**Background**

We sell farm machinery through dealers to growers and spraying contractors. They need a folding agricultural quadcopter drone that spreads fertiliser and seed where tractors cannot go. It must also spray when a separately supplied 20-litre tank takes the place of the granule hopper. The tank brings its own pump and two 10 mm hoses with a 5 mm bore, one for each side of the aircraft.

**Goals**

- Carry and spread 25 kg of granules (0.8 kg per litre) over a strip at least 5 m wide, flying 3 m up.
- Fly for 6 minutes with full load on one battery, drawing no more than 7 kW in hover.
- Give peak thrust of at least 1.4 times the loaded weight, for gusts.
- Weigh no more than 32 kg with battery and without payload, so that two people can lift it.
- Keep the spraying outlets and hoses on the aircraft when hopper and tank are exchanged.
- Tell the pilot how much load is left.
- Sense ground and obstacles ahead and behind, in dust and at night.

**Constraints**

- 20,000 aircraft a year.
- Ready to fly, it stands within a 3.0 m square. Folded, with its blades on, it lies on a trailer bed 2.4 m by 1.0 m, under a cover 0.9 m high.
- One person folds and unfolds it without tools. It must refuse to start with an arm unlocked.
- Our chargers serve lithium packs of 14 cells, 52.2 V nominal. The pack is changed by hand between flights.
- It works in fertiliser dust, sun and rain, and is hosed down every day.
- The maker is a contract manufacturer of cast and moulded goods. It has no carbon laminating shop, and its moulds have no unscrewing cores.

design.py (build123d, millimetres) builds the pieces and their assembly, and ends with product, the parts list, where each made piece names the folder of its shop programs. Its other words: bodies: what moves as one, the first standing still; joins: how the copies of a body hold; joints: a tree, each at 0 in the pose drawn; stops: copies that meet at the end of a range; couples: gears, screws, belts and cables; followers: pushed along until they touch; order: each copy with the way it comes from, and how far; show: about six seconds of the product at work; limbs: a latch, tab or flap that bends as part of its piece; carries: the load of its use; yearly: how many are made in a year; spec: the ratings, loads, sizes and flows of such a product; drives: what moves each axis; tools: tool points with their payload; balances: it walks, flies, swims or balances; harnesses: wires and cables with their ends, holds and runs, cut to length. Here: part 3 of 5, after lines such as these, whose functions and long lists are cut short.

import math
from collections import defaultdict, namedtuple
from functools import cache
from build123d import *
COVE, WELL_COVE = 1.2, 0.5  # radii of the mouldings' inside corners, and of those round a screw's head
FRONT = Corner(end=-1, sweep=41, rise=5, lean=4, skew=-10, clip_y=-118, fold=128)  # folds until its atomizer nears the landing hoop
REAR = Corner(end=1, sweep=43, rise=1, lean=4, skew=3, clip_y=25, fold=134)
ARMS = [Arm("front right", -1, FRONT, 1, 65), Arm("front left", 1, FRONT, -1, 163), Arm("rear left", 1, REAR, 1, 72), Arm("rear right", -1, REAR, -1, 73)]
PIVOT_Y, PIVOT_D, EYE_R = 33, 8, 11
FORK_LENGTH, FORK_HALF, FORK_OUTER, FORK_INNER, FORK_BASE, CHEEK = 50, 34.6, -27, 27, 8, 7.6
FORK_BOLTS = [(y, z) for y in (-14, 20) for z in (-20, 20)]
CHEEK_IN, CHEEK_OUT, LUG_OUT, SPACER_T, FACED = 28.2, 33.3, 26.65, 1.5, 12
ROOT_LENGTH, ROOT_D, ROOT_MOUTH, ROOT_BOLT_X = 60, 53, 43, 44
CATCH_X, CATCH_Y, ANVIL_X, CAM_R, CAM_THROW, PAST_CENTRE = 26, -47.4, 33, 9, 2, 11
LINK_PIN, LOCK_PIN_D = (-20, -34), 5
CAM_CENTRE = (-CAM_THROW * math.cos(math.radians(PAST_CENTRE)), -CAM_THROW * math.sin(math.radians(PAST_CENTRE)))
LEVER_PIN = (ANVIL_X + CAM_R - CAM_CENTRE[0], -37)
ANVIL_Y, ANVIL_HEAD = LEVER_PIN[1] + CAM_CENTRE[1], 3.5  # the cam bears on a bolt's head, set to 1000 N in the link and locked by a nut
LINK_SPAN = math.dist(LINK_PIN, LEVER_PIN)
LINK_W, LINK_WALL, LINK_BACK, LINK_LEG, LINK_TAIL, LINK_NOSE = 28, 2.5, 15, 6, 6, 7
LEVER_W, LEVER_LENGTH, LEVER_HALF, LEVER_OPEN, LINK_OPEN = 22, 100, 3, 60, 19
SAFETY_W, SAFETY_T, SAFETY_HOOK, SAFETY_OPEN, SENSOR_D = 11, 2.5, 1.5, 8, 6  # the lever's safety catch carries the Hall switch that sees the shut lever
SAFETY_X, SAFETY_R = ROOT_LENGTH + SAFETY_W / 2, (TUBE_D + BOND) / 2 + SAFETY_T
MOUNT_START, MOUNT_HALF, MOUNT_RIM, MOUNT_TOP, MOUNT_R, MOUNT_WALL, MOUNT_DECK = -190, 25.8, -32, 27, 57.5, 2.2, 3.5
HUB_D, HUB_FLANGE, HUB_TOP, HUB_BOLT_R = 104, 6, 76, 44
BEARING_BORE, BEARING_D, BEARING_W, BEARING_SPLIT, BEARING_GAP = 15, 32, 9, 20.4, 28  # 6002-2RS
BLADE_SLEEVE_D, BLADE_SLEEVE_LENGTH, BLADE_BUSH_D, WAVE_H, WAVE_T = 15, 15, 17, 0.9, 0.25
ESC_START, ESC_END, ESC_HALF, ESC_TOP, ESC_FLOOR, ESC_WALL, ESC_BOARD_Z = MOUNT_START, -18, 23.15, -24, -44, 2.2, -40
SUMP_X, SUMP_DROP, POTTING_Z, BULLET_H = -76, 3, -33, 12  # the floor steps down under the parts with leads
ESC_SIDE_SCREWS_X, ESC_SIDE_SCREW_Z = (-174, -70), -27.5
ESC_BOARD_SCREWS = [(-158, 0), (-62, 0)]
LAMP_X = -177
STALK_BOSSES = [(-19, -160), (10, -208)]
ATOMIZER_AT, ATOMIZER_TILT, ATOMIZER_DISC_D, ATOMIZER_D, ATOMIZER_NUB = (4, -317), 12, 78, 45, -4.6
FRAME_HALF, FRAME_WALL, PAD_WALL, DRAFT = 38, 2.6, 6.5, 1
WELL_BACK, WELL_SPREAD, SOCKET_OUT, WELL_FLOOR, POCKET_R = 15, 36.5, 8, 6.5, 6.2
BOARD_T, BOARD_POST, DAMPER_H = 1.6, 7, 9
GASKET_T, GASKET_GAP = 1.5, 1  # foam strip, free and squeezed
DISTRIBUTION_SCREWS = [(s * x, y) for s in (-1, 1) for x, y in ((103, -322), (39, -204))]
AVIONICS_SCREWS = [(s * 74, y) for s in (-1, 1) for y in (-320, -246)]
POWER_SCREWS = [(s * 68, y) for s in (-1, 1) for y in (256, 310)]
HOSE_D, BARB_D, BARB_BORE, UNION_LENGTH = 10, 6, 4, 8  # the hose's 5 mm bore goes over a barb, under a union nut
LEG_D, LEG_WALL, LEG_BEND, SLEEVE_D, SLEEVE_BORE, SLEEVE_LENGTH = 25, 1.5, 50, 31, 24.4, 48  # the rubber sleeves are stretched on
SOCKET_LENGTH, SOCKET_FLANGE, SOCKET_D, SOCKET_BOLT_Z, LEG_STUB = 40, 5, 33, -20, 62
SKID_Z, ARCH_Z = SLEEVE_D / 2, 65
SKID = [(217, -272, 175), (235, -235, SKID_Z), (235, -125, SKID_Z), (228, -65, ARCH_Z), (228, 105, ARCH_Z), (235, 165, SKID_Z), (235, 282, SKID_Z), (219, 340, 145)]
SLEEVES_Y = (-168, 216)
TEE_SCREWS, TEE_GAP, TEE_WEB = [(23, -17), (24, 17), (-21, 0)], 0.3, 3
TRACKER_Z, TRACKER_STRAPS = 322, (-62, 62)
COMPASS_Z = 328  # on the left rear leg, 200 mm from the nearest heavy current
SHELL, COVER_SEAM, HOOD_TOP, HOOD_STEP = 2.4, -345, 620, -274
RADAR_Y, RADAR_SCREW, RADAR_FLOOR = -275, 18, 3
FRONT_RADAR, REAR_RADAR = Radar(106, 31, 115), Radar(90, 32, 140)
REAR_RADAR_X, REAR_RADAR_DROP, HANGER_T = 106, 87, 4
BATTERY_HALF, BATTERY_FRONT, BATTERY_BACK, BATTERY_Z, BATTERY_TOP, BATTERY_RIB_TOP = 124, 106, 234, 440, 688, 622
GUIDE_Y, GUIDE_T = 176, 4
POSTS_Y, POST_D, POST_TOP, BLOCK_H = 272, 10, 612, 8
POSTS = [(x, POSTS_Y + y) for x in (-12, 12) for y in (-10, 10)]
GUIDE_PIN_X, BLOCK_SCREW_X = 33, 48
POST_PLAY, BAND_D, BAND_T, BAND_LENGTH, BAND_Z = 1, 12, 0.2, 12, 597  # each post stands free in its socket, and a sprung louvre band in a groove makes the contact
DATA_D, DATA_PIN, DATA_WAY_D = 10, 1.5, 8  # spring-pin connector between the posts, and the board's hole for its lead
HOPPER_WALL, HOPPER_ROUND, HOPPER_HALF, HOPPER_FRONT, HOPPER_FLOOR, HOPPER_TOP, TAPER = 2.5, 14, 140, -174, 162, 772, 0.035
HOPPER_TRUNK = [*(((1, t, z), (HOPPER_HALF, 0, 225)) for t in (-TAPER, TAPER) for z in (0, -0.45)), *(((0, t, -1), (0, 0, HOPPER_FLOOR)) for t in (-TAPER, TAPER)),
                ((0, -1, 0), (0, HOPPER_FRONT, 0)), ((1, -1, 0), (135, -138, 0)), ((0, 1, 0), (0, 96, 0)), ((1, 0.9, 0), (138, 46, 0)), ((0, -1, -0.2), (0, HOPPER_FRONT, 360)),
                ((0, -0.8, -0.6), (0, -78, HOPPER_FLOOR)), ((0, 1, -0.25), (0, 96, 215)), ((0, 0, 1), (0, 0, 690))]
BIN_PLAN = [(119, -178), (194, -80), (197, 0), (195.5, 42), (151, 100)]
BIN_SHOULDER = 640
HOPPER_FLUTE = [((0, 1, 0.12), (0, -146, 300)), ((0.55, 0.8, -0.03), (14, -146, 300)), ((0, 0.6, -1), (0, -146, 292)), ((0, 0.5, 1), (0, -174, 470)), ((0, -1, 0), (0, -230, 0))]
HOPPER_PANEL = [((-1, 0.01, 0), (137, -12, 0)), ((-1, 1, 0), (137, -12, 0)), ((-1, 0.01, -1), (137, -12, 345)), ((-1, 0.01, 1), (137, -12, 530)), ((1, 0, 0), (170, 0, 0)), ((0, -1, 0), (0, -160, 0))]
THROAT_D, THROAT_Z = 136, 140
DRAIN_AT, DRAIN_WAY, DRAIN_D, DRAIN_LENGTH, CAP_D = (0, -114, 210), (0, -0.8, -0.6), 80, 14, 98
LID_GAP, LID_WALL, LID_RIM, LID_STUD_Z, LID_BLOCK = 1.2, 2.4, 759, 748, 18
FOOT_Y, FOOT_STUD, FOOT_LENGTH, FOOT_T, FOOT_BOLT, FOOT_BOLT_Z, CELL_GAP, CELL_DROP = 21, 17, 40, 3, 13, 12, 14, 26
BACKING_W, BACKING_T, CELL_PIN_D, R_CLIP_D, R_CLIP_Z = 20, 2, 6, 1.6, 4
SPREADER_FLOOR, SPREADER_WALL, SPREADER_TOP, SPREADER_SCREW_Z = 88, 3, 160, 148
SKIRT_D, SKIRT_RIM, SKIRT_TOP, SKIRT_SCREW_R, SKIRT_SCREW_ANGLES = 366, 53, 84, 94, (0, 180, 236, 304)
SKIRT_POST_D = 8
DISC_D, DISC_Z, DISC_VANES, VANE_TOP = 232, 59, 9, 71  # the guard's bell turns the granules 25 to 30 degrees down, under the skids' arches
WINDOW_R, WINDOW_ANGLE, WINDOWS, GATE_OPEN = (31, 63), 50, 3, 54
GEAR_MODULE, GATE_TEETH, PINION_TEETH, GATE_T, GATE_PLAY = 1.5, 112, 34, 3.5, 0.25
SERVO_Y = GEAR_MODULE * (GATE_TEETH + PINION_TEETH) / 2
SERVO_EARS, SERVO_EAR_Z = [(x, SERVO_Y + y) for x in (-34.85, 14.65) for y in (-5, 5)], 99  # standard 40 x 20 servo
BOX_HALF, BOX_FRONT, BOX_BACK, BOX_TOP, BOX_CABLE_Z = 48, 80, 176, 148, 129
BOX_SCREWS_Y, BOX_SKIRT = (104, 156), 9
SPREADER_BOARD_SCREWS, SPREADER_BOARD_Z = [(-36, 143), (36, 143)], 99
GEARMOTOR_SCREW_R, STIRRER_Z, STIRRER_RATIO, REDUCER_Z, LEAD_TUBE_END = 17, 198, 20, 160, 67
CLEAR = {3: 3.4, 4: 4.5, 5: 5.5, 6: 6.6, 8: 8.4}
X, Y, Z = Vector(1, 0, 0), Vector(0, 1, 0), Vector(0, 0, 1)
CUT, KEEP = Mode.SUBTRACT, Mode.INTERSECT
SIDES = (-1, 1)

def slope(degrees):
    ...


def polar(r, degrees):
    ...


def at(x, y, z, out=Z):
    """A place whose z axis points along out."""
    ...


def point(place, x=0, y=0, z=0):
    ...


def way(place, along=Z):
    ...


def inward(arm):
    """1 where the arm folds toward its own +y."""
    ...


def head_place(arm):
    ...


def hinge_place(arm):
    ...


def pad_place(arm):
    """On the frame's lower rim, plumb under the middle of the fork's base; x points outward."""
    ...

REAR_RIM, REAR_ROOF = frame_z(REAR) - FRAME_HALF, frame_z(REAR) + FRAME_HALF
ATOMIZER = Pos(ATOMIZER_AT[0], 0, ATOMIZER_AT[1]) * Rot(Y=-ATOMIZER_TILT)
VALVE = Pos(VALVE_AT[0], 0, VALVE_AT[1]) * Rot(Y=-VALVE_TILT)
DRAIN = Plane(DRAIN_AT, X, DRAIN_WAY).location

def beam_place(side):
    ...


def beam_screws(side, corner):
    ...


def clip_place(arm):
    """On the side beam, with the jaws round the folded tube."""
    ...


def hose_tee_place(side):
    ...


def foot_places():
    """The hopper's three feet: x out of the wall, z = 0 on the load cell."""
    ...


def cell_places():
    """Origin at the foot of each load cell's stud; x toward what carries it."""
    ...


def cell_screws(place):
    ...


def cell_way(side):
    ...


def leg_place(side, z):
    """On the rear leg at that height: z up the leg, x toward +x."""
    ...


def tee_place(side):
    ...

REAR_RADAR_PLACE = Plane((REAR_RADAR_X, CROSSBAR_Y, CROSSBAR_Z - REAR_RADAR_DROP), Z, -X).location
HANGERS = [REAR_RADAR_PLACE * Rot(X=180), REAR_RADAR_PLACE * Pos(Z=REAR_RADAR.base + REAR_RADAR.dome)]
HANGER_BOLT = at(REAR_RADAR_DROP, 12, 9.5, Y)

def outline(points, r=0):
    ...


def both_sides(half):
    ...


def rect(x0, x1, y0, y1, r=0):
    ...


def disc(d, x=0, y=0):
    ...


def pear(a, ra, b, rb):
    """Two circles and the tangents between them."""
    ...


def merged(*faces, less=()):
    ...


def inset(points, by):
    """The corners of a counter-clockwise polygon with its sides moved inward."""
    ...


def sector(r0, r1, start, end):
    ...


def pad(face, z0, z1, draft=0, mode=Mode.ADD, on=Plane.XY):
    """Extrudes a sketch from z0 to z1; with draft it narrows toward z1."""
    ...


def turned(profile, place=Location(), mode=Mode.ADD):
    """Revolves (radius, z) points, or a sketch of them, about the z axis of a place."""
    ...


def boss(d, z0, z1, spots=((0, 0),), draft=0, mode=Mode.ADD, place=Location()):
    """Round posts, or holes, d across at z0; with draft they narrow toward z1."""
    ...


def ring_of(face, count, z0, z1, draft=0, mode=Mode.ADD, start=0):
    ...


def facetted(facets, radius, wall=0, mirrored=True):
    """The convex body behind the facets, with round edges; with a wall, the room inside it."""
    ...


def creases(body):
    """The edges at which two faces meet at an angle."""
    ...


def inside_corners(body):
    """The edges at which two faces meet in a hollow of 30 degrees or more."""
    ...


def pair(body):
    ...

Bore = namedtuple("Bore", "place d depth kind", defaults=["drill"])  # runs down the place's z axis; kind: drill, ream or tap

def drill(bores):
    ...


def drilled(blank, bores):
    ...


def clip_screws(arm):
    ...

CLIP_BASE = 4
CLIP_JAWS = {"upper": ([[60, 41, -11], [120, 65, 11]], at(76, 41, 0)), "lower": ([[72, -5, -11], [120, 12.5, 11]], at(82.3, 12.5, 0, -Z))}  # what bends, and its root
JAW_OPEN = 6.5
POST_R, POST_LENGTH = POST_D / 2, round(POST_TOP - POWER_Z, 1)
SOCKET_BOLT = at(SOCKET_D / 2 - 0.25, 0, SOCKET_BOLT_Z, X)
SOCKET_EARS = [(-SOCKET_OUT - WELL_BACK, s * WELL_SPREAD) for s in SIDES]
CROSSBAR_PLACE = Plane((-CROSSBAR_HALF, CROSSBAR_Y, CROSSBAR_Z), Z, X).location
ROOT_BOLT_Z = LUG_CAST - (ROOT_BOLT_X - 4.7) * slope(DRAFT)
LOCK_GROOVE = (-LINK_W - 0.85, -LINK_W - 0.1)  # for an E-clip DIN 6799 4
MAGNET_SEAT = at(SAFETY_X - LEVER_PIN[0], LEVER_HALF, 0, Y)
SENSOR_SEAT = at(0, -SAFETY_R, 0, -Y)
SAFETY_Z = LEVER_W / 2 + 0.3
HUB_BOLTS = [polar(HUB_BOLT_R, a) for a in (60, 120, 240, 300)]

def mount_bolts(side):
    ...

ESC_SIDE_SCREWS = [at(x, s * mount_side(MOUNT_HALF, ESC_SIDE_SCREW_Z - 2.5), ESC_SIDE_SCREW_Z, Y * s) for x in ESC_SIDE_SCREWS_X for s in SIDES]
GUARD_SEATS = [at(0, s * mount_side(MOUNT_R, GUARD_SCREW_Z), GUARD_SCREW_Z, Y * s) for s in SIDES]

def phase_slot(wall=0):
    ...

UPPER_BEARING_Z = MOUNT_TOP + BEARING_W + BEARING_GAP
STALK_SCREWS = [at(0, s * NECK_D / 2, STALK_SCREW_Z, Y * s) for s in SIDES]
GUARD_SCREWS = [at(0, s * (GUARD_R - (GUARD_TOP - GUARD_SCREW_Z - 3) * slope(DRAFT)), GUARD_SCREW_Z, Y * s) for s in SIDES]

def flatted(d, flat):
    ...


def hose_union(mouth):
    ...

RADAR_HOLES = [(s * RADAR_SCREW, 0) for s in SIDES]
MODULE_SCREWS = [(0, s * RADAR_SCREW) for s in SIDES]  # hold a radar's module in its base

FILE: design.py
# ======== Hopper and spreader

def bin_facets():
    """The wide top of the hopper: upright sides on its plan, and a shoulder under each."""
    corners, facets = [(0, BIN_PLAN[0][1]), *BIN_PLAN, (0, BIN_PLAN[-1][1])], [((0, 0, 1), (0, 0, 900)), ((0, 0, -1), (0, 0, 555))]
    for a, b in zip(corners, corners[1:]):
        n = (Vector(b) - Vector(a)).normalized().cross(Z)
        facets += [((n.X, n.Y, z), (*a, BIN_SHOULDER)) for z in (0, -1)]
    return facets


@cache
def hopper_body(wall=0):
    """As it is blown, with the top and the throat running on."""
    with BuildPart() as body:
        add(facetted(HOPPER_TRUNK, HOPPER_ROUND, wall))
        add(facetted(HOPPER_FLUTE, 8, -wall), mode=CUT)
        fillet(creases(body.part), 8 - wall)
        add(facetted(bin_facets(), HOPPER_ROUND, wall))
        fillet(creases(body.part), 6 + wall)
        boss(THROAT_D - 2 * wall, 60, HOPPER_FLOOR + 12, place=Rot(Z=90))
        fillet(creases(body.part), 2 + wall)
        add(pair(facetted(HOPPER_PANEL, 4, -wall, False)), mode=CUT)  # a sunk panel in each side runs out toward the nose
    return body.part


THROAT_SCREWS = [Rot(Z=a) * at(THROAT_D / 2, 0, SPREADER_SCREW_Z, X) for a in (20, 160, 225, 315)]
LID_STUDS = [at(0, BIN_PLAN[0][1], LID_STUD_Z, -Y), at(0, BIN_PLAN[-1][1], LID_STUD_Z, Y)]
FOOT_BOLTS = [at(FOOT_T, k * FOOT_BOLT, FOOT_BOLT_Z, X) for k in (-1, 0, 1)]
DRAIN_BORE = 50


def hopper_bores():
    bolts = [f * p * Pos(Z=-FOOT_T) for f in foot_places() for p in FOOT_BOLTS]
    return [*(Bore(p, CLEAR[5], 5) for p in bolts), *(Bore(p, 6, 5) for p in THROAT_SCREWS), *(Bore(p, CLEAR[5], 5) for p in LID_STUDS)]


def make_hopper():
    with BuildPart() as hopper:
        add(hopper_body())
        add(hopper_body(HOPPER_WALL), mode=CUT)
        pad(rect(-300, 300, -300, 300), THROAT_Z, HOPPER_TOP, mode=KEEP)
        boss(DRAIN_BORE, -HOPPER_WALL - 1, 1, mode=CUT, place=DRAIN)
        drill(hopper_bores())
    return hopper.part


LID_BORES = [Bore(Pos(Z=0.22) * p * Pos(Z=LID_GAP + LID_WALL), 9, 4) for p in LID_STUDS]
LID_TAB = both_sides([(14, LID_STUD_Z - 14), (22, LID_RIM), (300, LID_RIM), (300, 800)])


def lid_moulding():
    """Its two tabs are pulled out over the square-shouldered heads on the hopper; a thumb block stands over the front one."""
    plan, low, top = both_sides(BIN_PLAN), LID_STUD_Z - 14, HOPPER_TOP + LID_WALL
    front = BIN_PLAN[0][1] - LID_GAP - 1.6
    with BuildPart() as lid:
        pad(outline(inset(plan, -LID_GAP - LID_WALL - 0.25), 18), low, top, DRAFT)
        pad(outline(inset(plan, 30), 22), top - 1, top + 5, 30)
        pad(rect(-44, 44, front, front + 16, 3), top - 1, top + LID_BLOCK, 2)
        pad(outline(inset(plan, -LID_GAP - 0.25), 15.6), low, HOPPER_TOP + 0.1, DRAFT, CUT)
        pad(outline(inset(plan, 31.4), 20.6), HOPPER_TOP - 1, HOPPER_TOP + 5, 30, CUT)
        pad(rect(-41.8, 41.8, front + 2.6, front + 13.8, 1.5), HOPPER_TOP - 1, HOPPER_TOP + LID_BLOCK, 2, CUT)
        pad(outline(LID_TAB), -300, 300, mode=KEEP, on=Plane.XZ)
    return lid.part


def make_hopper_lid():
    return drilled(lid_moulding(), LID_BORES)


CAP_SEAT, CAP_PITCH, CAP_THREAD = DRAIN_LENGTH + 1.6, 2, 9
CAP_CORE = DRAIN_D - 1.1 * CAP_PITCH

def drain_neck():
    r, core = DRAIN_D / 2, CAP_CORE / 2 - 0.3
    with BuildPart() as neck:
        turned([(r - 7, 0), (r + 3, 0), (r + 3, 2), (r, 2), (r, 2 + CAP_THREAD), (core, 2 + CAP_THREAD), (core, DRAIN_LENGTH), (r - 7, DRAIN_LENGTH)])
    return neck.part


def cap_moulding():
    top = CAP_SEAT + 3
    with BuildPart() as cap:
        boss(DRAIN_D + 7, 3, top, draft=1)
        boss(CAP_D, 3, 6, draft=2)
        ring_of(rect(DRAIN_D / 2 + 1, CAP_D / 2 - 0.5, -1.6, 1.6), 12, 5, top - 1, 1)
        for angle in (0, 90):
            pad(Rot(Z=angle) * rect(-DRAIN_D / 2 - 2, DRAIN_D / 2 + 2, -1.6, 1.6), top - 1, top + 6, 2)
        boss(20, top - 1, top + 6.5, draft=2)
        boss(15, top + 6.5, top, draft=2, mode=CUT)
        boss(CAP_CORE + 0.1, 3, CAP_SEAT, draft=0.55, mode=CUT)
    return cap.part


def make_drain_cap():
    with BuildPart() as cap:
        add(cap_moulding())
        boss(DRAIN_D, 3, 3 + CAP_THREAD, mode=CUT)
    return cap.part


FOOT_SHELF, FOOT_HEIGHT = 25, 20
FOOT_BORES = [*(Bore(p, CLEAR[5], FOOT_T + 1) for p in FOOT_BOLTS), Bore(at(FOOT_STUD, 0, FOOT_T), CELL_PIN_D + 1.5, FOOT_T + 1)]
BACKING_BORES = [Bore(at(BACKING_T / 2, p.position.Y, 0, X), CLEAR[5], BACKING_T + 1) for p in FOOT_BOLTS]


def make_hopper_foot():
    with BuildPart() as foot:
        pad(outline([(0, 0), (FOOT_SHELF, 0), (FOOT_SHELF, FOOT_T), (FOOT_T, FOOT_T), (FOOT_T, FOOT_HEIGHT), (0, FOOT_HEIGHT)]), -FOOT_LENGTH / 2, FOOT_LENGTH / 2, on=Plane.XZ)
        drill(FOOT_BORES)
    return foot.part


def make_backing_plate():
    """Clamps the hopper's wall to a foot"""
    with BuildPart() as plate:
        Box(BACKING_T, FOOT_LENGTH, BACKING_W)
        drill(BACKING_BORES)
    return plate.part


def load_cell():
    """A beam held at both ends and loaded at the pin in its middle, over which the hopper's foot drops"""
    face = CELL_GAP - FOOT_STUD
    with BuildPart() as cell:
        pad(rect(face - 12, face, -33, 33), -CELL_DROP - 7, -CELL_DROP + 7)
        pad(rect(face - 1, face, -19, 19), -40, 0, mode=CUT)
        pad(outline([(face - 12, -20), (face - 1, -20), (face - 1, -6), (6, -6), (6, 0), (face - 12, 0)]), -7, 7, on=Plane.XZ)
        turned([(0, 0), (CELL_PIN_D / 2, 0), (CELL_PIN_D / 2, 9), (1, 14), (0, 14)])
        boss(2, -5, 5, mode=CUT, place=at(0, 0, R_CLIP_Z, Y))
        boss(9, -20, 0, [(s * 13, -CELL_DROP) for s in SIDES], mode=CUT, place=Plane.YZ.location)
        for p in cell_screws(Location()):
            drill([Bore(p, CLEAR[4], 13)])
            boss(8.2, -4, 0, mode=CUT, place=p)
    return cell.part


SKIRT_SCREWS = [polar(SKIRT_SCREW_R, a) for a in SKIRT_SCREW_ANGLES]
GEARMOTOR_SCREWS = [polar(GEARMOTOR_SCREW_R, a) for a in (45, 135, 225, 315)]
WINDOW_START = 125  # the motor's lead lies over the closed floor behind it
CUP_BORE = THROAT_D + 4.2  # passes the heads of the throat's rivet nuts on a neck 1.5 over size
THROAT_SEAL_T, THROAT_SEAL_W, THROAT_SEAL_Z = 3, 5, 153.2
HOUSING_R, HOUSING_COVE = CUP_BORE / 2 + 2.55, 1
CUP_SCREWS = [p * Pos(Z=HOUSING_R - THROAT_D / 2) for p in THROAT_SCREWS]
BOX_SCREWS = [at(s * (BOX_HALF + 2), y, BOX_TOP - BOX_SKIRT / 2, X * s) for s in SIDES for y in BOX_SCREWS_Y]
BOX_LID_BORES = [Bore(p, 3.2, 3) for p in BOX_SCREWS]
HOUSING_BORES = [*(Bore(p, CLEAR[4], 4) for p in CUP_SCREWS), *(Bore(p * Pos(Z=-2), 2.3, 7) for p in BOX_SCREWS),
                 Bore(at(0, BOX_BACK, BOX_CABLE_Z, Y), 12, BOX_BACK - THROAT_D / 2 + 3)]


def housing_moulding():
    """The throat's cup with its three outlets, and the box for servo and board"""
    floor = SPREADER_FLOOR + SPREADER_WALL
    ears = [pear((0, 0), 30, p, 8) for p in SKIRT_SCREWS]
    with BuildPart() as housing:
        pad(merged(disc(152), rect(-BOX_HALF - 1, BOX_HALF + 1, 0, BOX_BACK + 1, 7), *ears), SPREADER_FLOOR, floor)
        boss(2 * HOUSING_R + 1, floor, SPREADER_TOP, draft=0.5)
        boss(CUP_BORE, SPREADER_TOP, floor, draft=0.5, mode=CUT)
        boss(CUP_BORE + 2.2, SPREADER_TOP, SPREADER_TOP - 3, draft=35, mode=CUT)
        ring_of(rect(THROAT_D / 2 - 3, HOUSING_R - 1, -1.4, 1.4), 4, floor, THROAT_Z - 0.3, 0.5, start=45)  # the throat's edge stops on these ribs
        pad(rect(-BOX_HALF, BOX_HALF, BOX_FRONT, BOX_BACK, 6), floor, BOX_TOP - GASKET_GAP, 0.5)
        pad(rect(2.5 - BOX_HALF, BOX_HALF - 2.5, BOX_FRONT + 2.5, BOX_BACK - 2.5, 3.5), BOX_TOP, floor, 0.5, CUT)
        for s in SIDES:
            for y in BOX_SCREWS_Y:  # ribs that take the lid's screws
                pad(Pos(s * (BOX_HALF - 3.5), y) * rect(-2.2, 2.2, -3, 3), floor, BOX_TOP - GASKET_GAP, 0.5)
        for spots, top in ((SERVO_EARS, SERVO_EAR_Z), (SPREADER_BOARD_SCREWS, SPREADER_BOARD_Z)):
            boss(6.5, floor, top, spots, 1)
            boss(2.4, top, floor, spots, 0.5, CUT)
        turned([(22, SPREADER_FLOOR), (24.8, SPREADER_FLOOR), (24.7, SKIRT_TOP), (22.2, SKIRT_TOP)])  # the gate turns on this ring
        fillet(inside_corners(housing.part), HOUSING_COVE)
        ring_of(sector(*WINDOW_R, 0, WINDOW_ANGLE), WINDOWS, SPREADER_FLOOR, floor, mode=CUT, start=WINDOW_START)
        boss(20.2, SPREADER_FLOOR, floor, mode=CUT)
        boss(15, SPREADER_FLOOR, floor, [(0, SERVO_Y)], mode=CUT)
        boss(CLEAR[4], SPREADER_FLOOR, floor, GEARMOTOR_SCREWS, mode=CUT)
        boss(3.8, SPREADER_FLOOR, floor, SKIRT_SCREWS, mode=CUT)
    return housing.part


def make_spreader_housing():
    return drilled(housing_moulding(), HOUSING_BORES)


def box_lid_moulding():
    with BuildPart() as lid:
        pad(rect(-BOX_HALF - 2, BOX_HALF + 2, BOX_FRONT - 2, BOX_BACK + 2, 8), BOX_TOP - BOX_SKIRT, BOX_TOP + SHELL, 1)
        fillet(lid.edges().group_by(Axis.Z)[-1], 3)
        pad(rect(0.2 - BOX_HALF, BOX_HALF - 0.2, BOX_FRONT + 0.2, BOX_BACK - 0.2, 5.8), BOX_TOP - BOX_SKIRT, BOX_TOP + 0.1, 1, CUT)  # squeezes the foam by 27%, and more at its edge
        fillet(inside_corners(lid.part), GASKET_GAP)
    return lid.part


def make_spreader_lid():
    return drilled(box_lid_moulding(), BOX_LID_BORES)


def make_spreader_guard():
    r, top = SKIRT_D / 2, SKIRT_TOP
    with BuildPart() as guard:
        with BuildSketch(Plane.XZ):
            with BuildLine():
                Polyline((124, top - 6.5), (85.3, top - 6.5), (79.3, top - 2), (66, top - 2), (66, top), (80, top), (86, top - 4.5), (124.5, top - 4.5))
                ThreePointArc((124.5, top - 4.5), (154.5, top - 14), (r - 0.2, SKIRT_RIM + 1.6))
                Polyline((r - 0.2, SKIRT_RIM + 1.6), (r, SKIRT_RIM), (r - 1.8, SKIRT_RIM))
                ThreePointArc((r - 1.8, SKIRT_RIM), (153.7, top - 15.8), (124, top - 6.5))
            make_face()
        revolve()
        boss(SKIRT_POST_D, top - 5, SPREADER_FLOOR, SKIRT_SCREWS, 1)
        fillet(inside_corners(guard.part), COVE)
        boss(2.8, SPREADER_FLOOR, top - 7, SKIRT_SCREWS, mode=CUT)
    return guard.part


def vane(half):
    """A spiral rib of that half width, from the hub to the rim."""
    line = [(21, 0), (68, 26), (DISC_D / 2 - 1.5, 52)]
    flanks = [[polar(r, a + s * math.degrees(half * (1 + r / 280) / r)) for r, a in line] for s in SIDES]
    with BuildSketch() as sketch:
        with BuildLine():
            ThreePointArc(*flanks[0])
            Line(flanks[0][2], flanks[1][2])
            ThreePointArc(*flanks[1][::-1])
            Line(flanks[1][0], flanks[0][0])
        make_face()
    return sketch.sketch


DISC_HUB_TOP = DISC_Z + 14


def make_spreading_disc():
    with BuildPart() as rim:
        turned([(17, DISC_Z + 1), (26, DISC_Z + 1), (26, DISC_Z), (23, DISC_Z), (22.7, DISC_Z - 7), (20, DISC_Z - 7), (19.5, DISC_Z), (17, DISC_Z)])
        fillet(inside_corners(rim.part), COVE)
    with BuildPart() as plate:
        boss(DISC_D, DISC_Z, DISC_Z + 3, draft=1)
        ring_of(vane(1.3), DISC_VANES, DISC_Z + 3, VANE_TOP, 1)
        ring_of(vane(1.8), DISC_VANES, DISC_Z, DISC_Z - 6, 3, start=20)
        boss(17, DISC_Z + 3, DISC_HUB_TOP, draft=1)
        fillet(inside_corners(plate.part), COVE)
        add(rim.part)
        pad(flatted(10.3, 4.15), DISC_HUB_TOP, DISC_Z, 0.5, CUT)
    return plate.part


def gear(teeth, numbers):
    """Involute teeth of 20 degrees with 0.25 of backlash in the pair; tooth 0 points along x."""
    pitch = GEAR_MODULE * teeth / 2
    base, root, tip = pitch * math.cos(math.radians(20)), pitch - 1.25 * GEAR_MODULE, pitch + GEAR_MODULE

    def half(r):
        roll = math.acos(min(base / r, 1))
        return math.degrees((math.pi * GEAR_MODULE / 2 - 0.125) / 2 / pitch + slope(20) - math.radians(20) - math.tan(roll) + roll)

    flanks = [[polar(r, k * 360 / teeth + s * half(r)) for r in (root, pitch, tip)[::-s]] for k in numbers for s in SIDES]
    with BuildSketch() as sketch:
        with BuildLine():
            for flank, following in zip(flanks, [*flanks[1:], flanks[0]]):
                ThreePointArc(*flank)
                Line(flank[2], following[0])
        make_face()
    return sketch.sketch


def make_hopper_gate():
    """Drawn shut; its toothed edge lies toward the servo, and its lug stops at the guard's two front posts"""
    post = math.degrees(SKIRT_POST_D / 2 / SKIRT_SCREW_R)
    lug = sector(76, SKIRT_SCREW_R + 4, SKIRT_SCREW_ANGLES[2] + post, SKIRT_SCREW_ANGLES[3] - post - GATE_OPEN)
    with BuildPart() as gate:
        pad(merged(disc(158), lug, Rot(Z=90) * gear(GATE_TEETH, range(-19, 3))), 0, GATE_T)
        turned([(0, 0), (25, 0), (25, GATE_T - HOUSING_COVE), (25 + HOUSING_COVE, GATE_T), (0, GATE_T)], mode=CUT)
        ring_of(sector(*WINDOW_R, 0, WINDOW_ANGLE), WINDOWS, 0, GATE_T, mode=CUT, start=WINDOW_START - GATE_OPEN)
    return gate.part


def spline(d):
    """The 25 teeth of a standard servo's output."""
    return outline([polar(d / 2 - 0.25 * (k % 2), k * 7.2) for k in range(50)])


def make_gate_pinion():
    with BuildPart() as pinion:
        pad(Rot(Z=-90 + 180 / PINION_TEETH) * gear(PINION_TEETH, range(PINION_TEETH)), 0, GATE_T)
        boss(11, GATE_T, 5.3, draft=1)
        pad(spline(5.9), 1.8, 5.3, mode=CUT)
        boss(3.2, 0, 2, mode=CUT)
    return pinion.part


def servo_case():
    """Output down; z = 0 is the face of the ears that lies on the posts."""
    with BuildPart() as case:
        pad(rect(-30.3, 10.1, -10, 10, 1.5), -7.5, 29.2)
        pad(rect(-37.35, 17.15, -9.5, 9.5, 1), 0, 2.5)
        boss(13, -9.1, -7.5)
        boss(6, -9.1, -3, mode=CUT)
        boss(3.4, 0, 2.5, [(x, y - SERVO_Y) for x, y in SERVO_EARS], mode=CUT)
    return case.part


def servo_output():
    with BuildPart() as output:
        boss(5.9, -9.1, -3.05)
        pad(spline(5.9), -12.95, -9.1)
        boss(3, -13, -7, mode=CUT)
    return output.part


def gearmotor():
    """The disc's shaft points down, the stirrer's slow one up; a steel tube takes the lead out through the granules."""
    floor = SPREADER_FLOOR + SPREADER_WALL
    with BuildPart() as motor:
        turned([(6.1, -3), (10, -3), (10, 0), (26, 0), (26, 76), (10, 94), (6.1, 94)])
        boss(8, 24, LEAD_TUBE_END, place=at(0, 0, BOX_CABLE_Z - floor, Y))
        boss(4, 0, 9, GEARMOTOR_SCREWS, mode=CUT)
    return motor.part


def gearmotor_shaft():
    with BuildPart() as shaft:
        boss(12, DISC_HUB_TOP, REDUCER_Z - 0.5)
        pad(flatted(10, 4), DISC_Z + 0.3, DISC_HUB_TOP)
        boss(5, DISC_Z, DISC_Z + 13, mode=CUT)
    return shaft.part


def stirrer_shaft():
    with BuildPart() as shaft:
        boss(12, REDUCER_Z, STIRRER_Z + 8)
        boss(4, STIRRER_Z, STIRRER_Z + 8, mode=CUT)
        drill([Bore(at(6, 0, STIRRER_Z, X), 4.05, 13)])
    return shaft.part


STIRRER_POINTS, STIRRER_D, STIRRER_BEND = [(-52, 0, 0), (44, 0, 0), (44, 0, -50)], 4, 8


def make_stirrer():
    with BuildPart() as finger:
        with BuildLine() as path:
            FilletPolyline(*STIRRER_POINTS, radius=STIRRER_BEND)
        with BuildSketch(Plane(STIRRER_POINTS[0], z_dir=X)):
            Circle(STIRRER_D / 2)
        sweep(path=path.line)
    return finger.part


# ======== Boards. Each has the x and y of its place; one that hangs face down is turned about y.

ESC_EDGE = [(-186, 19.5), *((c + dx, y) for c in ESC_SIDE_SCREWS_X for dx, y in ((-7, 19.5), (-4, 16), (4, 16), (7, 19.5))), (-44, 19.5), (-31, 38.5), (17, 38.5), (17, 19.5), (-22, 19.5)]
ESC_OUTLINE = [(x, s * y) for s in SIDES for x, y in ESC_EDGE[::-s]]
DISTRIBUTION_OUTLINE = both_sides([(110, -329), (110, -282), (46, -282), (46, -197)])
AVIONICS_OUTLINE = both_sides([(80, -326), (80, -240)])
POWER_OUTLINE = both_sides([(105, 249), (105, 317)])
SPREADER_OUTLINE = both_sides([(42, 124), (42, 162)])
BULLET_PITCH = 11
FEED_PADS, PHASE_PADS = [(-41 + k * BULLET_PITCH, 12.5) for k in range(2)], [(-56 + k * BULLET_PITCH, -12.5) for k in range(3)]
POWER_TERMINALS = [(s * 84, y) for s in SIDES for y in (266, 286)]
BATTERY_VOLTS, FULL_VOLTS = 52.2, 58.8
HOVER_AMPS, MOTOR_AMPS, PHASE_AMPS = 32, 54, 44  # one arm in loaded hover: from the battery, through the bridge, and the effective value in each phase
ATOMIZER_AMPS, SPREADER_AMPS = 3.8, 5.4


def plug_x(arm):
    return 92 if arm.corner is FRONT else 62


def board(edge, screws, tails=(), posts=(), ways=()):
    with BuildPart() as plate:
        pad(outline(edge), 0, BOARD_T)
        for d, spots in ((3.2, screws), (4.4, tails), (5.3, posts), (DATA_WAY_D, ways)):
            if spots:
                boss(d, 0, BOARD_T, spots, mode=CUT)
    return plate.part


def make_controller_board():
    return board(ESC_OUTLINE, ESC_BOARD_SCREWS, FEED_PADS + PHASE_PADS)


def make_distribution_board():
    return board(DISTRIBUTION_OUTLINE, DISTRIBUTION_SCREWS)


def make_avionics_board():
    return board(AVIONICS_OUTLINE, AVIONICS_SCREWS)


def make_power_board():
    return board(POWER_OUTLINE, POWER_SCREWS, posts=POSTS, ways=[(0, POSTS_Y)])


def make_spreader_board():
    return board(SPREADER_OUTLINE, SPREADER_BOARD_SCREWS)


# ======== Other bought units

def battery():
    """The pack, with its sockets in the overhang at the back and a handle on top."""
    ledge, plan = REAR_ROOF + BLOCK_H, both_sides([(BATTERY_HALF, BATTERY_FRONT), (BATTERY_HALF, 204), (98, BATTERY_BACK)])
    with BuildPart() as pack:
        pad(outline(plan, 8), BATTERY_Z, BATTERY_TOP - 10)
        pad(rect(-BATTERY_HALF - 1, BATTERY_HALF + 1, BATTERY_FRONT - 1, 300, 14), BATTERY_TOP - 42, BATTERY_TOP, 3)
        pad(rect(-42, 42, BATTERY_BACK - 10, 298, 8), ledge, BATTERY_TOP - 40)
        pad(Pos(X=GUIDE_Y) * outline(both_sides([(5, BATTERY_Z), (10, BATTERY_Z + 14), (10, BATTERY_RIB_TOP)])), -BATTERY_HALF - 4, BATTERY_HALF + 4, on=Plane.YZ)
        pad(merged(rect(-70, 70, BATTERY_TOP - 20, BATTERY_TOP + 42, 16), less=[rect(-55, 55, BATTERY_TOP - 30, BATTERY_TOP + 28, 8)]), -GUIDE_Y - 22, -GUIDE_Y, on=Plane.XZ)
        for y in range(BATTERY_FRONT + 14, BATTERY_BACK - 14, 16):
            pad(rect(-92, 92, y, y + 8, 2), BATTERY_Z, BATTERY_Z + 4, mode=CUT)
        boss(POST_D + POST_PLAY, ledge, POST_TOP + 2, POSTS, mode=CUT)
        boss(BAND_D, BAND_Z, BAND_Z + BAND_LENGTH, POSTS, mode=CUT)
        boss(DATA_D, ledge, ledge + DATA_PIN, [(0, POSTS_Y)], mode=CUT)  # the pads of its data line
        boss(6.3, ledge, ledge + 30, [(-GUIDE_PIN_X, POSTS_Y)], mode=CUT)  # a hole for one guide pin and a slot for the other
        pad(pear((GUIDE_PIN_X - 0.6, POSTS_Y), 3.15, (GUIDE_PIN_X + 0.6, POSTS_Y), 3.15), ledge, ledge + 30, mode=CUT)
    return pack.part


def contact_band():
    """Its waist is drawn 0.3 into the post on which it presses."""
    rim, waist = BAND_D / 2 - BAND_T, POST_R - 0.3
    inner = [(rim, 0), (rim, 1.5), (waist, BAND_LENGTH / 2), (rim, BAND_LENGTH - 1.5), (rim, BAND_LENGTH)]
    with BuildPart() as band:
        turned([*inner, *((r + BAND_T, z) for r, z in inner[::-1])])
        ring_of(rect(4, 7, -0.2, 0.2), 12, 1.6, BAND_LENGTH - 1.6, mode=CUT)
    return band.part


STRAP_T, STRAP_SCREW = 0.7, 21
TRACKER_SCREWS = [at(STRAP_SCREW, LEG_D / 2 + STRAP_T, z, -Y) for z in TRACKER_STRAPS]


def tracker():
    face = LEG_D / 2 + STRAP_T
    with BuildPart() as box:
        pad(rect(0, 72, -76, 76, 9), -face - 28, -face, on=Plane.XZ)
        fillet(box.faces().sort_by(Axis.Y)[-1].edges(), 4)
        pad(rect(30, 66, -66, 66, 5), -face, 3 - face, 20, on=Plane.XZ)
        for p in TRACKER_SCREWS:
            boss(4, 0, -12, mode=CUT, place=p)
        for head in (at(x, face, z, -Y) for x in (36, 64) for z in (-66, 0, 66)):  # the sunk screws of its lid
            turned([(0, 1), (3.8, 1), (3.8, -2), (2.8, -2), (2.6, -1), (1.5, -0.3), (0, -0.3)], head, CUT)
            pad(hexagon(2), -1.6, 0, mode=CUT, on=Plane(head))
    return box.part


COMPASS_PLACE = leg_place(1, COMPASS_Z) * Rot(Z=180)
COMPASS_SCREW, COMPASS_LEAD = at(STRAP_SCREW, LEG_D / 2 + STRAP_T, 0, -Y), at(26, 20, 16)


def compass():
    face = LEG_D / 2 + STRAP_T
    with BuildPart() as box:
        pad(rect(2, 36, -16, 16, 4), -face - 14, -face, on=Plane.XZ)
        fillet(box.faces().sort_by(Axis.Y)[-1].edges(), 2)
        boss(4, 0, -12, mode=CUT, place=COMPASS_SCREW)
    return box.part


def tube_clip():
    r = LEG_D / 2
    with BuildPart() as strap:
        pad(merged(disc(LEG_D + 2 * STRAP_T), rect(0, STRAP_SCREW + 6, r - STRAP_T, r + STRAP_T), less=[disc(LEG_D), rect(0, 40, r - 0.1, r)]), -7, 7)
        drill([Bore(at(STRAP_SCREW, r + STRAP_T, 0, Y), CLEAR[4], 4)])
    return strap.part


TEE_BARB = (8, 26, -12)


def hose_tee():
    """With the hopper fitted the branch that points down stays shut; the spray tank's pump hose plugs into it."""
    x, y, z = TEE_BARB
    with BuildPart() as tee:
        pad(rect(-12, 11, -18, 18, 3), -4, 0)
        pad(rect(3, 11, -8, 8), z, -3)
        boss(12, -y, y, [(x, z)], place=Plane.XZ.location)
        boss(14, z + 2, z - 18, [(x, 0)])
        for s in SIDES:
            hose_union(Plane((x, s * y, z), X, Y * s).location)
        boss(BARB_BORE, -y, y, [(x, z)], mode=CUT, place=Plane.XZ.location)
        boss(CLEAR[3], -4, 0, [(-6, s * 12) for s in SIDES], mode=CUT)
    return tee.part


TERMINALS, TERMINAL_H = [(s * 16, y) for s in SIDES for y in (-246, -226)], 8


def data_connector():
    with BuildPart() as body:
        turned([(0, 0), (6, 0), (6, BLOCK_H - 3), (DATA_D / 2, BLOCK_H - 3), (DATA_D / 2, BLOCK_H), (0, BLOCK_H)])
        boss(1.5, BLOCK_H, BLOCK_H + DATA_PIN, [(0, y) for y in (-3, 0, 3)])
    return body.part


def bullet_plan(pads):
    (x0, y), (x1, _) = pads[0], pads[-1]
    return rect(x0 - 5, x1 + 5, y - 5, y + 5, 3)


def bullet_socket(pads):
    with BuildPart() as socket:
        pad(bullet_plan(pads), 0, BULLET_H)
        boss(4.3, -3, 0, pads)
        boss(5.5, 2, BULLET_H, pads, mode=CUT)
    return socket.part


def terminal():
    with BuildPart() as block:
        pad(rect(-5, 5, -5, 5, 1), 0, TERMINAL_H)
        boss(5, 0.5, TERMINAL_H, mode=CUT)
    return block.part


SENSOR_SHANK = 8


def fold_sensor():
    with BuildPart() as sensor:
        turned([(0, 6), (4.5, 6), (4.5, 0), (SENSOR_D / 2, 0), (SENSOR_D / 2, -SENSOR_SHANK), (0, -SENSOR_SHANK)])
    return sensor.part


PAYLOAD_PORT, PAYLOAD_MOUTH = at(0, BOX_BACK - 0.33, BOX_CABLE_Z, (0, 1, slope(0.5))), 6


def grommet(hole, wall, bore):
    r = hole / 2
    with BuildPart() as ring:
        turned([(bore / 2, -1.5), (r + 1, -1.5), (r + 1, 0), (r, 0), (r, wall), (r + 1, wall), (r, wall + 1.5), (bore / 2, wall + 1.5)])
    return ring.part


def phase_grommet():
    """Lines the slot in hub and mount"""
    top, bottom = MOUNT_TOP + HUB_FLANGE + 1, MOUNT_TOP - MOUNT_DECK
    with BuildPart() as liner:
        pad(phase_slot(), top, bottom, 3)
        pad(phase_slot(1), top, top + 1.5)
        pad(phase_slot(-1.4), bottom, top + 1.5, mode=CUT)
    return liner.part


def payload_socket():
    """M12 panel socket; its thread points into the box."""
    with BuildPart() as socket:
        turned([(0, -10), (6, -10), (6, PAYLOAD_MOUTH), (0, PAYLOAD_MOUTH)])
        pad(hexagon(17), 0, 3)
    return socket.part


def block(face, height):
    with BuildPart() as body:
        pad(face, 0, height)
    return body.part


def hexagon(flats):
    return outline([polar(flats / math.sqrt(3), a) for a in range(0, 360, 60)])


HEADS = {"Button": {3: (5.7, 1.65, 2), 4: (7.6, 2.2, 2.5), 5: (9.5, 2.75, 3), 6: (10.5, 3.3, 4), 8: (14, 4.4, 5)}, "Cap": {5: (8.5, 5, 4), 6: (10, 6, 5)},
         "Tapping": {2.9: (5.5, 2.4, 2), 3.5: (6.6, 2.9, 2.5)}}  # across, high, key


def screw(kind, d, length):
    across, high, key = HEADS[kind][d]
    crown = [(across / 2, high - 0.4), (across / 2 - 0.4, high)] if kind == "Cap" else [(across / 2, high * 0.2), (across * 0.4, high * 0.65), (across * 0.25, high)]
    tip = [(0.3, -length), (d / 2, 0.8 * d - length)] if kind == "Tapping" else [(d / 2, -length)]
    with BuildPart() as body:
        turned([(0, -length), *tip, (d / 2, 0), (across / 2, 0), *crown, (0, high)])
        pad(hexagon(key), high * 0.4, high, mode=CUT)
    return body.part


def countersunk_screw(d, length):
    r = 1.12 * d
    with BuildPart() as body:
        turned([(0, -length), (d / 2, -length), (d / 2, d / 2 - r), (r, 0), (0, 0)])
        pad(hexagon(2), -1.2, 0, mode=CUT)
    return body.part


def thumb_screw():
    with BuildPart() as body:
        turned([(0, -16), (2, -16), (2, 0), (4, 0), (4, 6), (0, 6)])
        pad(outline([polar(8 - 0.4 * (k % 2), k * 7.5) for k in range(48)]), 6, 9.5)
    return body.part


def gasket(half, y0, y1, r):
    return block(merged(rect(-half, half, y0, y1, r), less=[rect(2 - half, half - 2, y0 + 2, y1 - 2, r - 2)]), GASKET_T)


def wave_washer():
    """At its working height; free it stands 1.6 high."""
    wave = (WAVE_H - WAVE_T) / 2
    rims = [Edge.make_spline([(*polar(d / 2, a), wave + polar(wave, 3 * a)[0]) for a in range(0, 360, 10)], periodic=True) for d in (15.2, 22)]
    with BuildPart() as washer:
        extrude(Face.make_surface_from_curves(*rims), WAVE_T, Z)
    return washer.part


def r_clip():
    """The straight leg lies on x, in the cross hole of a pin along z."""
    grip, loop, bend, y = (CELL_PIN_D + R_CLIP_D) / 2, 3.8, 3.2, 5.1
    x = math.sqrt((grip + bend) ** 2 - y ** 2)
    eye, waist = Vector(-x - math.sqrt((bend + loop) ** 2 - (y - loop) ** 2), loop), Vector(-x, y)
    with BuildPart() as clip:
        with BuildLine() as wire:
            leg = Line((16, 0), (eye.X, 0))
            for end in (eye + (waist - eye) * (loop / (loop + bend)), *(Vector(s * x, y) * (grip / (grip + bend)) for s in SIDES), (x + 2.5, y - 2)):
                leg = TangentArc(leg @ 1, end, tangent=leg % 1)
        with BuildSketch(Plane((16, 0, 0), z_dir=-X)):
            Circle(R_CLIP_D / 2)
        sweep(path=wire.line)
    return clip.part


def damper():
    with BuildPart() as body:
        turned([(0, -5), (1.5, -5), (1.5, 0), (4, 0), (4, 1.2), (2.5, 2.5), (4, 3.8), (4, DAMPER_H), (1.5, DAMPER_H), (1.5, DAMPER_H - 5), (0, DAMPER_H - 5)])
    return body.part


def hexagon_bolt(d, length, flats, high):
    with BuildPart() as body:
        boss(d, -length, 0)
        pad(hexagon(flats), 0, high)
    return body.part


def rivet_nut():
    with BuildPart() as body:
        turned([(2, -10), (3, -10), (3, 0), (4.5, 0), (4.5, 1), (2.35, 1), (2.35, -5.5), (2, -5.5)])
    return body.part


def insert(d, length):
    with BuildPart() as body:
        turned(rect(d / 2, (d + 1) / 2, -length, 0))
    return body.part


def nut(d, flats, high, collar=0):
    with BuildPart() as body:
        pad(hexagon(flats), 0, high)
        if collar:
            boss(flats - 0.5, high, collar, draft=15)
        boss(d, 0, high + collar, mode=CUT)
    return body.part


def e_clip():
    return block(merged(disc(9), less=[disc(4), outline([(0, -1.6), (6, -2.6), (6, 2.6), (0, 1.6)])]), 0.7)


# ======== Assembly

PLACES, BODIES = defaultdict(list), {"frame": []}
JOINS, JOINTS, STOPS, COUPLES, DRIVES, FOLLOWERS, LIMBS = [], [], [], [], [], [], []
NAMED = defaultdict(dict)  # the copies of each arm that cables reach


class Order(list):
    def put(self, piece, place=Location(), come=None, travel=60, body="frame"):
        """One copy, which comes down its own z axis unless another way is given."""
        PLACES[piece].append(place)
        copy = f"{piece}-{len(PLACES[piece])}"
        BODIES.setdefault(body, []).append(copy)
        self.append({"put": [copy], "from": come or way(place), "travel": travel} if self else {"put": [copy]})
        return copy

    def each(self, piece, places, come=None, travel=25, body="frame"):
        copies = []
        for place in places:
            copies.append(self.put(piece, place, come, travel, body))
            if len(copies) > 1 and (self[-1]["from"] - self[-2]["from"]).length < 1e-6:
                self.together()
        return copies

    def together(self):
        last = self.pop()
        self[-1]["put"] += last["put"]

    def instead(self, **way_in):
        self[-1] = {"put": self[-1]["put"], **way_in}

    def group(self, name, steps, come, travel):
        self.extend([{"group": name, "steps": steps}, {"put": [f"@{name}"], "from": come, "travel": travel}])

    def bolt(self, piece, nut_piece, places, grip, body="frame"):
        screws = self.each(piece, places, travel=grip + 12, body=body)
        self.each(nut_piece, [p * Pos(Z=-grip) * Rot(X=180) for p in places], travel=10, body=body)
        return screws


def hinge(name, on, moves, place, **more):
    JOINTS.append({"name": name, "type": "hinge", "on": on, "moves": moves, "at": place.position, "axis": way(place), **more})


def limb(name, of, box, root, degrees):
    LIMBS.append({"name": name, "of": of, "box": box, "at": root.position, "axis": way(root), "range": [0, degrees]})


def over(spots, z, out=Z, place=Location()):
    return [place * at(x, y, z, out) for x, y in spots]


def fit_frame(order):
    along = way(beam_place(1), Y)
    order.put("Front frame")
    order.put("Left beam", beam_place(1), along)
    order.put("Right beam", beam_place(-1), along)
    order.put("Rear frame", come=along)
    order.each("Button screw M6x12", [p for s in SIDES for c in (FRONT, REAR) for p in beam_screws(s, c)])
    for cell in cell_places():
        order.put("Load cell", cell, -way(cell, X), 30)
        order.each("Button screw M4x12", [p * Pos(Z=-4) for p in cell_screws(cell)])
    for s in SIDES:
        JOINS.append([order.put("Load cell bush", cell_way(s), travel=20), "Front frame-1", "snap"])
        order.put("Hose tee", hose_tee_place(s), -Z)
        order.each("Button screw M3x8", over([(-6, -12), (-6, 12)], -4, -Z, hose_tee_place(s)))
    for arm in ARMS:
        NAMED[arm]["clip"] = order.put("Arm clip", clip_place(arm), X * arm.side)
        order.each("Button screw M4x8", [p * Pos(Z=CLIP_BASE) for p in clip_screws(arm)], travel=9)
        socket = pad_place(arm) * Pos(X=SOCKET_OUT)
        order.put("Leg socket", socket, -Z)
        order.each("Cap screw M5x18", over(SOCKET_EARS, WELL_FLOOR, place=socket), travel=90)


def radar_steps(name, radar, place):
    steps = Order()
    base = steps.put(f"{name} radar base", place)
    steps.put("Radar module", place * Pos(Z=RADAR_FLOOR))
    steps.each("Countersunk screw M3x8", over(MODULE_SCREWS, 0.09, -Z, place))
    JOINS.append([steps.put(f"{name} radome", place * Pos(Z=radar.base), travel=110), base, "glue"])
    return steps


def fit_landing_gear(order):
    for s, name in zip(SIDES, ("Right hoop", "Left hoop")):
        steps = Order()
        tube = steps.put(name)
        for y in SLEEVES_Y:
            JOINS.append([steps.put("Foot sleeve", at(s * SKID[1][0], y - SLEEVE_LENGTH / 2, SKID_Z, Y)), tube, "press"])
            steps.instead(along=tube)
        order.group(name.lower(), steps, -Z, 50)
    order.bolt("Button screw M4x40", "Lock nut M4", [pad_place(a) * Pos(X=SOCKET_OUT) * SOCKET_BOLT for a in ARMS], SOCKET_D - 0.5)
    steps = radar_steps("Rear", REAR_RADAR, REAR_RADAR_PLACE)
    for hanger, fixing in zip(HANGERS, ("Button screw M4x12", "Tapping screw 3.5x13")):
        steps.put("Radar hanger", hanger)
        steps.each(fixing, over(RADAR_HOLES, HANGER_T, place=hanger))
    steps.put("Crossbar", CROSSBAR_PLACE, X, 340)
    steps.bolt("Button screw M4x30", "Lock nut M4", [h * HANGER_BOLT * Pos(Z=0.1) for h in HANGERS], 24.2)
    order.group("rear radar", steps, Y, 120)
    for tee in map(tee_place, SIDES):
        order.put("Tee half", tee)
        order.put("Tee cap", tee, -way(tee))
        order.bolt("Button screw M4x12", "Lock nut M4", over(TEE_SCREWS, TEE_GAP + TEE_WEB, place=tee), 2 * (TEE_GAP + TEE_WEB))
    for unit, leg, tube, screws in (("Tracker", leg_place(-1, TRACKER_Z), "Right hoop-1", TRACKER_SCREWS), ("Compass", COMPASS_PLACE, "Left hoop-1", [COMPASS_SCREW])):
        for p in screws:
            JOINS.append([order.put("Tube clip", leg * Pos(Z=p.position.Z)), tube, "clamp"])
            order.instead(in_place="opened")
        order.put(unit, leg, way(leg, Y))
        for p in screws:
            order.put("Button screw M4x12", leg * p * Pos(Z=2 * STRAP_T))


def lock_places(arm):
    h = hinge_place(arm)
    return h * Pos(*LINK_PIN) * Rot(Z=math.degrees(math.asin((LEVER_PIN[1] - LINK_PIN[1]) / LINK_SPAN))), h * Pos(*LEVER_PIN)

def unlocked(arm, across):
    """The lock is open, and the blades lie together: in line with the arm, or turned so far away from the body."""
    n, rotor = arm.name, 90 - across * inward(arm) - arm.blade_angle
    return {f"{n} lever": LEVER_OPEN, f"{n} link": LINK_OPEN, f"{n} rotor": arm.spin * rotor, f"{n} blade 1": 90, f"{n} blade 2": -90}


def before_folding(arm):
    """A rear arm folds after the one in front of it, and one side after the other: with only both front arms folded the craft is near tipping backward."""
    ahead = next(a for a in ARMS if a.side == arm.side and a.corner is FRONT)
    return unlocked(arm, 90) if arm is ahead else {**unlocked(ahead, 0), f"{ahead.name} fold": FRONT.fold, **unlocked(arm, 0)}


def fit_arm(order, arm):
    h, m, n, named = hinge_place(arm), head_place(arm), arm.name, NAMED[arm]
    body, upright = f"{n} arm", Rot(X=90 - 90 * inward(arm))
    pivot = h * Pos(Y=PIVOT_Y) * upright
    named["grommet"] = order.put("Arm grommet", h * at(-FORK_LENGTH - PAD_WALL, 0, 0, X), travel=20)
    JOINS.append([named["grommet"], "Front frame-1" if arm.corner is FRONT else "Rear frame-1", "snap"])
    fork = order.put("Hinge fork", h, way(h, X))
    order.each("Cap screw M6x16", [h * at(FORK_BASE - FORK_LENGTH, y, z, X) for y, z in FORK_BOLTS], travel=60)
    steps = Order()
    named["tube"] = tube = steps.put(f"{n.capitalize()} tube", m, body=body)
    collar = h * Pos(X=SAFETY_X) * Rot(Y=90 - 90 * inward(arm))
    catch = steps.put("Safety catch", collar, -way(h, X), 70, body)
    named["sensor"] = steps.put("Fold sensor", collar * SENSOR_SEAT, travel=15, body=body)
    root = steps.put("Arm root", h, -way(h, X), 70, body)
    named["mount"] = mount = steps.put("Motor mount", m, body=body)
    JOINS.extend([[root, tube, "glue"], [mount, tube, "glue"], [catch, tube, "glue"], [named["sensor"], catch, "glue"]])
    steps.bolt("Button screw M5x60", "Lock nut M5", [h * upright * at(ROOT_BOLT_X, 0, -ROOT_BOLT_Z, -Z)], 2 * ROOT_BOLT_Z, body)
    named["bolt"] = steps.bolt("Button screw M5x60", "Lock nut M5", [m * p for p in mount_bolts(-arm.side)], 2 * mount_bolts(1)[0].position.Y, body)[-1]
    steps.put("Thin nut M5", h * at(CATCH_X, ANVIL_Y, 0, X), body=body)
    anvil = steps.put("Lock adjuster", h * at(ANVIL_X - ANVIL_HEAD, ANVIL_Y, 0, X), travel=20, body=body)
    order.group(body, steps, way(h, X), 40)
    order.each("Hinge spacer", [pivot * Pos(Z=z) for z in (LUG_OUT, -LUG_OUT - SPACER_T)], way(h, Y), 25)
    order.put("Pivot pin", pivot * Pos(Z=CHEEK_OUT), travel=70)
    order.put("Button screw M6x12", pivot * at(0, 0, -CHEEK_OUT, -Z), travel=14)
    link_at, lever_at = lock_places(arm)
    steps = Order()
    lever = steps.put("Lock lever", lever_at, body=f"{n} lever")
    shoe = steps.put("Cam shoe", lever_at * Pos(*CAM_CENTRE), body=f"{n} lever")
    JOINS.extend([[shoe, lever, "glue"], [steps.put("Fold magnet", lever_at * MAGNET_SEAT * Pos(Z=-3), body=f"{n} lever"), lever, "glue"]])
    order.group(f"{n} lever", steps, -way(pivot), 45)
    order.put("Lock link", link_at, way(h, (0.6, -0.8, 0)), 30, f"{n} link")
    order[-1]["turn"] = {"at": link_at.position, "axis": -way(h), "angle": LINK_OPEN}
    for pin in (link_at * upright, lever_at * upright):
        order.put("Lock pin", pin * Pos(Z=LINK_W / 2), travel=35, body=f"{n} link")
        ring = Pos(point(pin, 0, 0, LINK_W / 2 + LOCK_GROOVE[0]) - h.position) * h * Rot(Z=90) * upright
        JOINS.append([order.put("E-clip", ring, -way(h, Y), 12, f"{n} link"), f"Lock pin-{len(PLACES['Lock pin'])}", "snap"])
    hinge(f"{n} link", "frame", f"{n} link", link_at * Rot(X=180), range=[0, LINK_OPEN], after={f"{n} lever": LEVER_OPEN}, holds_by="hand")
    hinge(f"{n} lever", f"{n} link", f"{n} lever", lever_at * Rot(X=180), range=[0, LEVER_OPEN], after={f"{n} catch": SAFETY_OPEN}, holds_by=[lever, catch])
    hinge(f"{n} fold", "frame", body, h * Pos(Y=PIVOT_Y), range=[0, arm.corner.fold], holds_by=[shoe, anvil], after=before_folding(arm))
    STOPS.extend([{"joint": f"{n} fold", "at": 0, "between": [root, fork]}, {"joint": f"{n} lever", "at": 0, "between": [lever, tube]}])
    limb(f"{n} catch", catch, [[-6, -60, 9], [6, -23.5, 18]], collar * at(0, -23.5, SAFETY_Z + SAFETY_T / 2, -X), SAFETY_OPEN)
    for jaw, (box, root_at) in CLIP_JAWS.items():
        limb(f"{n} {jaw} jaw", named["clip"], box, clip_place(arm) * root_at, JAW_OPEN)
        FOLLOWERS.append({"joint": f"{n} {jaw} jaw", "between": [f"{n} {jaw} jaw", tube], "toward": -1})


def fit_motor(order, arm):
    m, n, named = head_place(arm), arm.name, NAMED[arm]
    fixed, turning, r, down = f"{n} arm", f"{n} rotor", m * Rot(Z=arm.blade_angle), -way(m)
    steps = Order()
    hub = steps.put("Stator hub", m, body=fixed)
    for z in (UPPER_BEARING_Z, MOUNT_TOP):
        JOINS.append([steps.put("Bearing outer ring", m * Pos(Z=z), down, body=fixed), hub, "press"])
        steps.put("Bearing inner ring", m * Pos(Z=z), body=turning)
        steps.together()
        if z > MOUNT_TOP:
            steps.put("Outer spacer", m * Pos(Z=MOUNT_TOP + BEARING_W), down, body=fixed)
            steps.put("Inner spacer", m * Pos(Z=MOUNT_TOP + BEARING_W), down, body=turning)
    JOINS.append([steps.put("Phase grommet", m, body=fixed), hub, "glue"])
    named["stator"] = steps.put("Stator", m, body=fixed)
    rotor = Order()
    bell = rotor.put("Rotor bell", r, body=turning)
    ring = rotor.put("Magnet ring", r, down, body=turning)
    JOINS.extend([[named["stator"], hub, "glue"], [ring, bell, "glue"], [rotor.put("Motor shaft", r, travel=80, body=turning), bell, "press"]])
    steps.group(f"{n} bell", rotor, way(m), 70)
    steps.put("Retaining washer", m * Pos(Z=MOUNT_TOP - 2), down, body=turning)
    steps.put("Button screw M8x16", m * at(0, 0, MOUNT_TOP - 2, -Z), body=turning)
    order.group(f"{n} motor", steps, way(m), 30)
    order.each("Button screw M5x10", over(HUB_BOLTS, MOUNT_TOP - MOUNT_DECK, -Z, m), travel=70, body=fixed)
    hinge(turning, fixed, turning, m * Rot(X=90 - 90 * arm.spin))
    DRIVES.append({"joint": turning, "by": [named["stator"], ring], "rated": 9, "peak": 18, "speed": 12600})


def fit_controller_and_atomizer(order, arm):
    m, n, named = head_place(arm), arm.name, NAMED[arm]
    body, turning, down, a = f"{n} arm", f"{n} atomizer", -way(m), m * ATOMIZER
    steps = Order()
    case = steps.put("Controller case", m, body=body)
    JOINS.append([steps.put("Red lens" if arm.corner is FRONT else "Green lens", m * Pos(LAMP_X, 0, ESC_FLOOR), down, body=body), case, "glue"])
    JOINS.append([steps.put("Thermal pad", m * Pos(Z=ESC_FLOOR + ESC_WALL), body=body), case, "glue"])
    soldered = Order()
    named["board"] = soldered.put("Controller board", m * Pos(Z=ESC_BOARD_Z), body=body)
    for socket in ("Feed socket", "Phase socket"):
        named[socket] = soldered.put(socket, m * Pos(Z=ESC_BOARD_Z + BOARD_T), body=body)
        JOINS.append([named[socket], named["board"], "solder"])
    steps.group(f"{n} board", soldered, way(m), 30)
    steps.each("Button screw M3x6", over(ESC_BOARD_SCREWS, ESC_BOARD_Z + BOARD_T, place=m), body=body)
    JOINS.append([steps.put("Potting", m, body=body), case, "glue"])
    steps.instead(in_place="poured")
    order.group(f"{n} controller", steps, down, 30)
    order.each("Button screw M3x10", [m * p for p in ESC_SIDE_SCREWS], body=body)
    JOINS.extend([washer, named["mount"], "glue"] for washer in order.each("Rubber washer", [m * p for p in GUARD_SEATS], body=body))
    named["guard"] = order.put("Motor guard", m, down, 100, body)
    order.each("Button screw M4x12", [m * p for p in GUARD_SCREWS], body=body)
    steps = Order()
    named["stalk"] = steps.put("Stalk shell", m, body=body)
    named["atomizer"] = steps.put("Atomizer motor", a, way(m, Y), body=body)
    shaft = steps.put("Atomizer shaft", a, body=turning)
    steps.together()
    named["valve"] = steps.put("Drip valve", m * VALVE, way(m, Y), body=body)
    order.group(f"{n} stalk", steps, -way(m, Y), 60)
    order.put("Stalk cover", m, way(m, Y), body=body)
    order.each("Tapping screw 2.9x13", [m * at(x, 3, z, Y) for x, z in STALK_BOSSES], travel=35, body=body)
    order.each("Tapping screw 2.9x9.5", [m * p for p in STALK_SCREWS], body=body)
    named["disc"] = order.put("Atomizer disc", a, -way(a), body=turning)
    order.put("Button screw M3x6", a * at(0, 0, ATOMIZER_NUB, -Z), body=turning)
    hinge(turning, body, turning, a)
    DRIVES.append({"joint": turning, "by": [named["atomizer"], shaft], "rated": 0.1, "peak": 0.2, "speed": 90000})
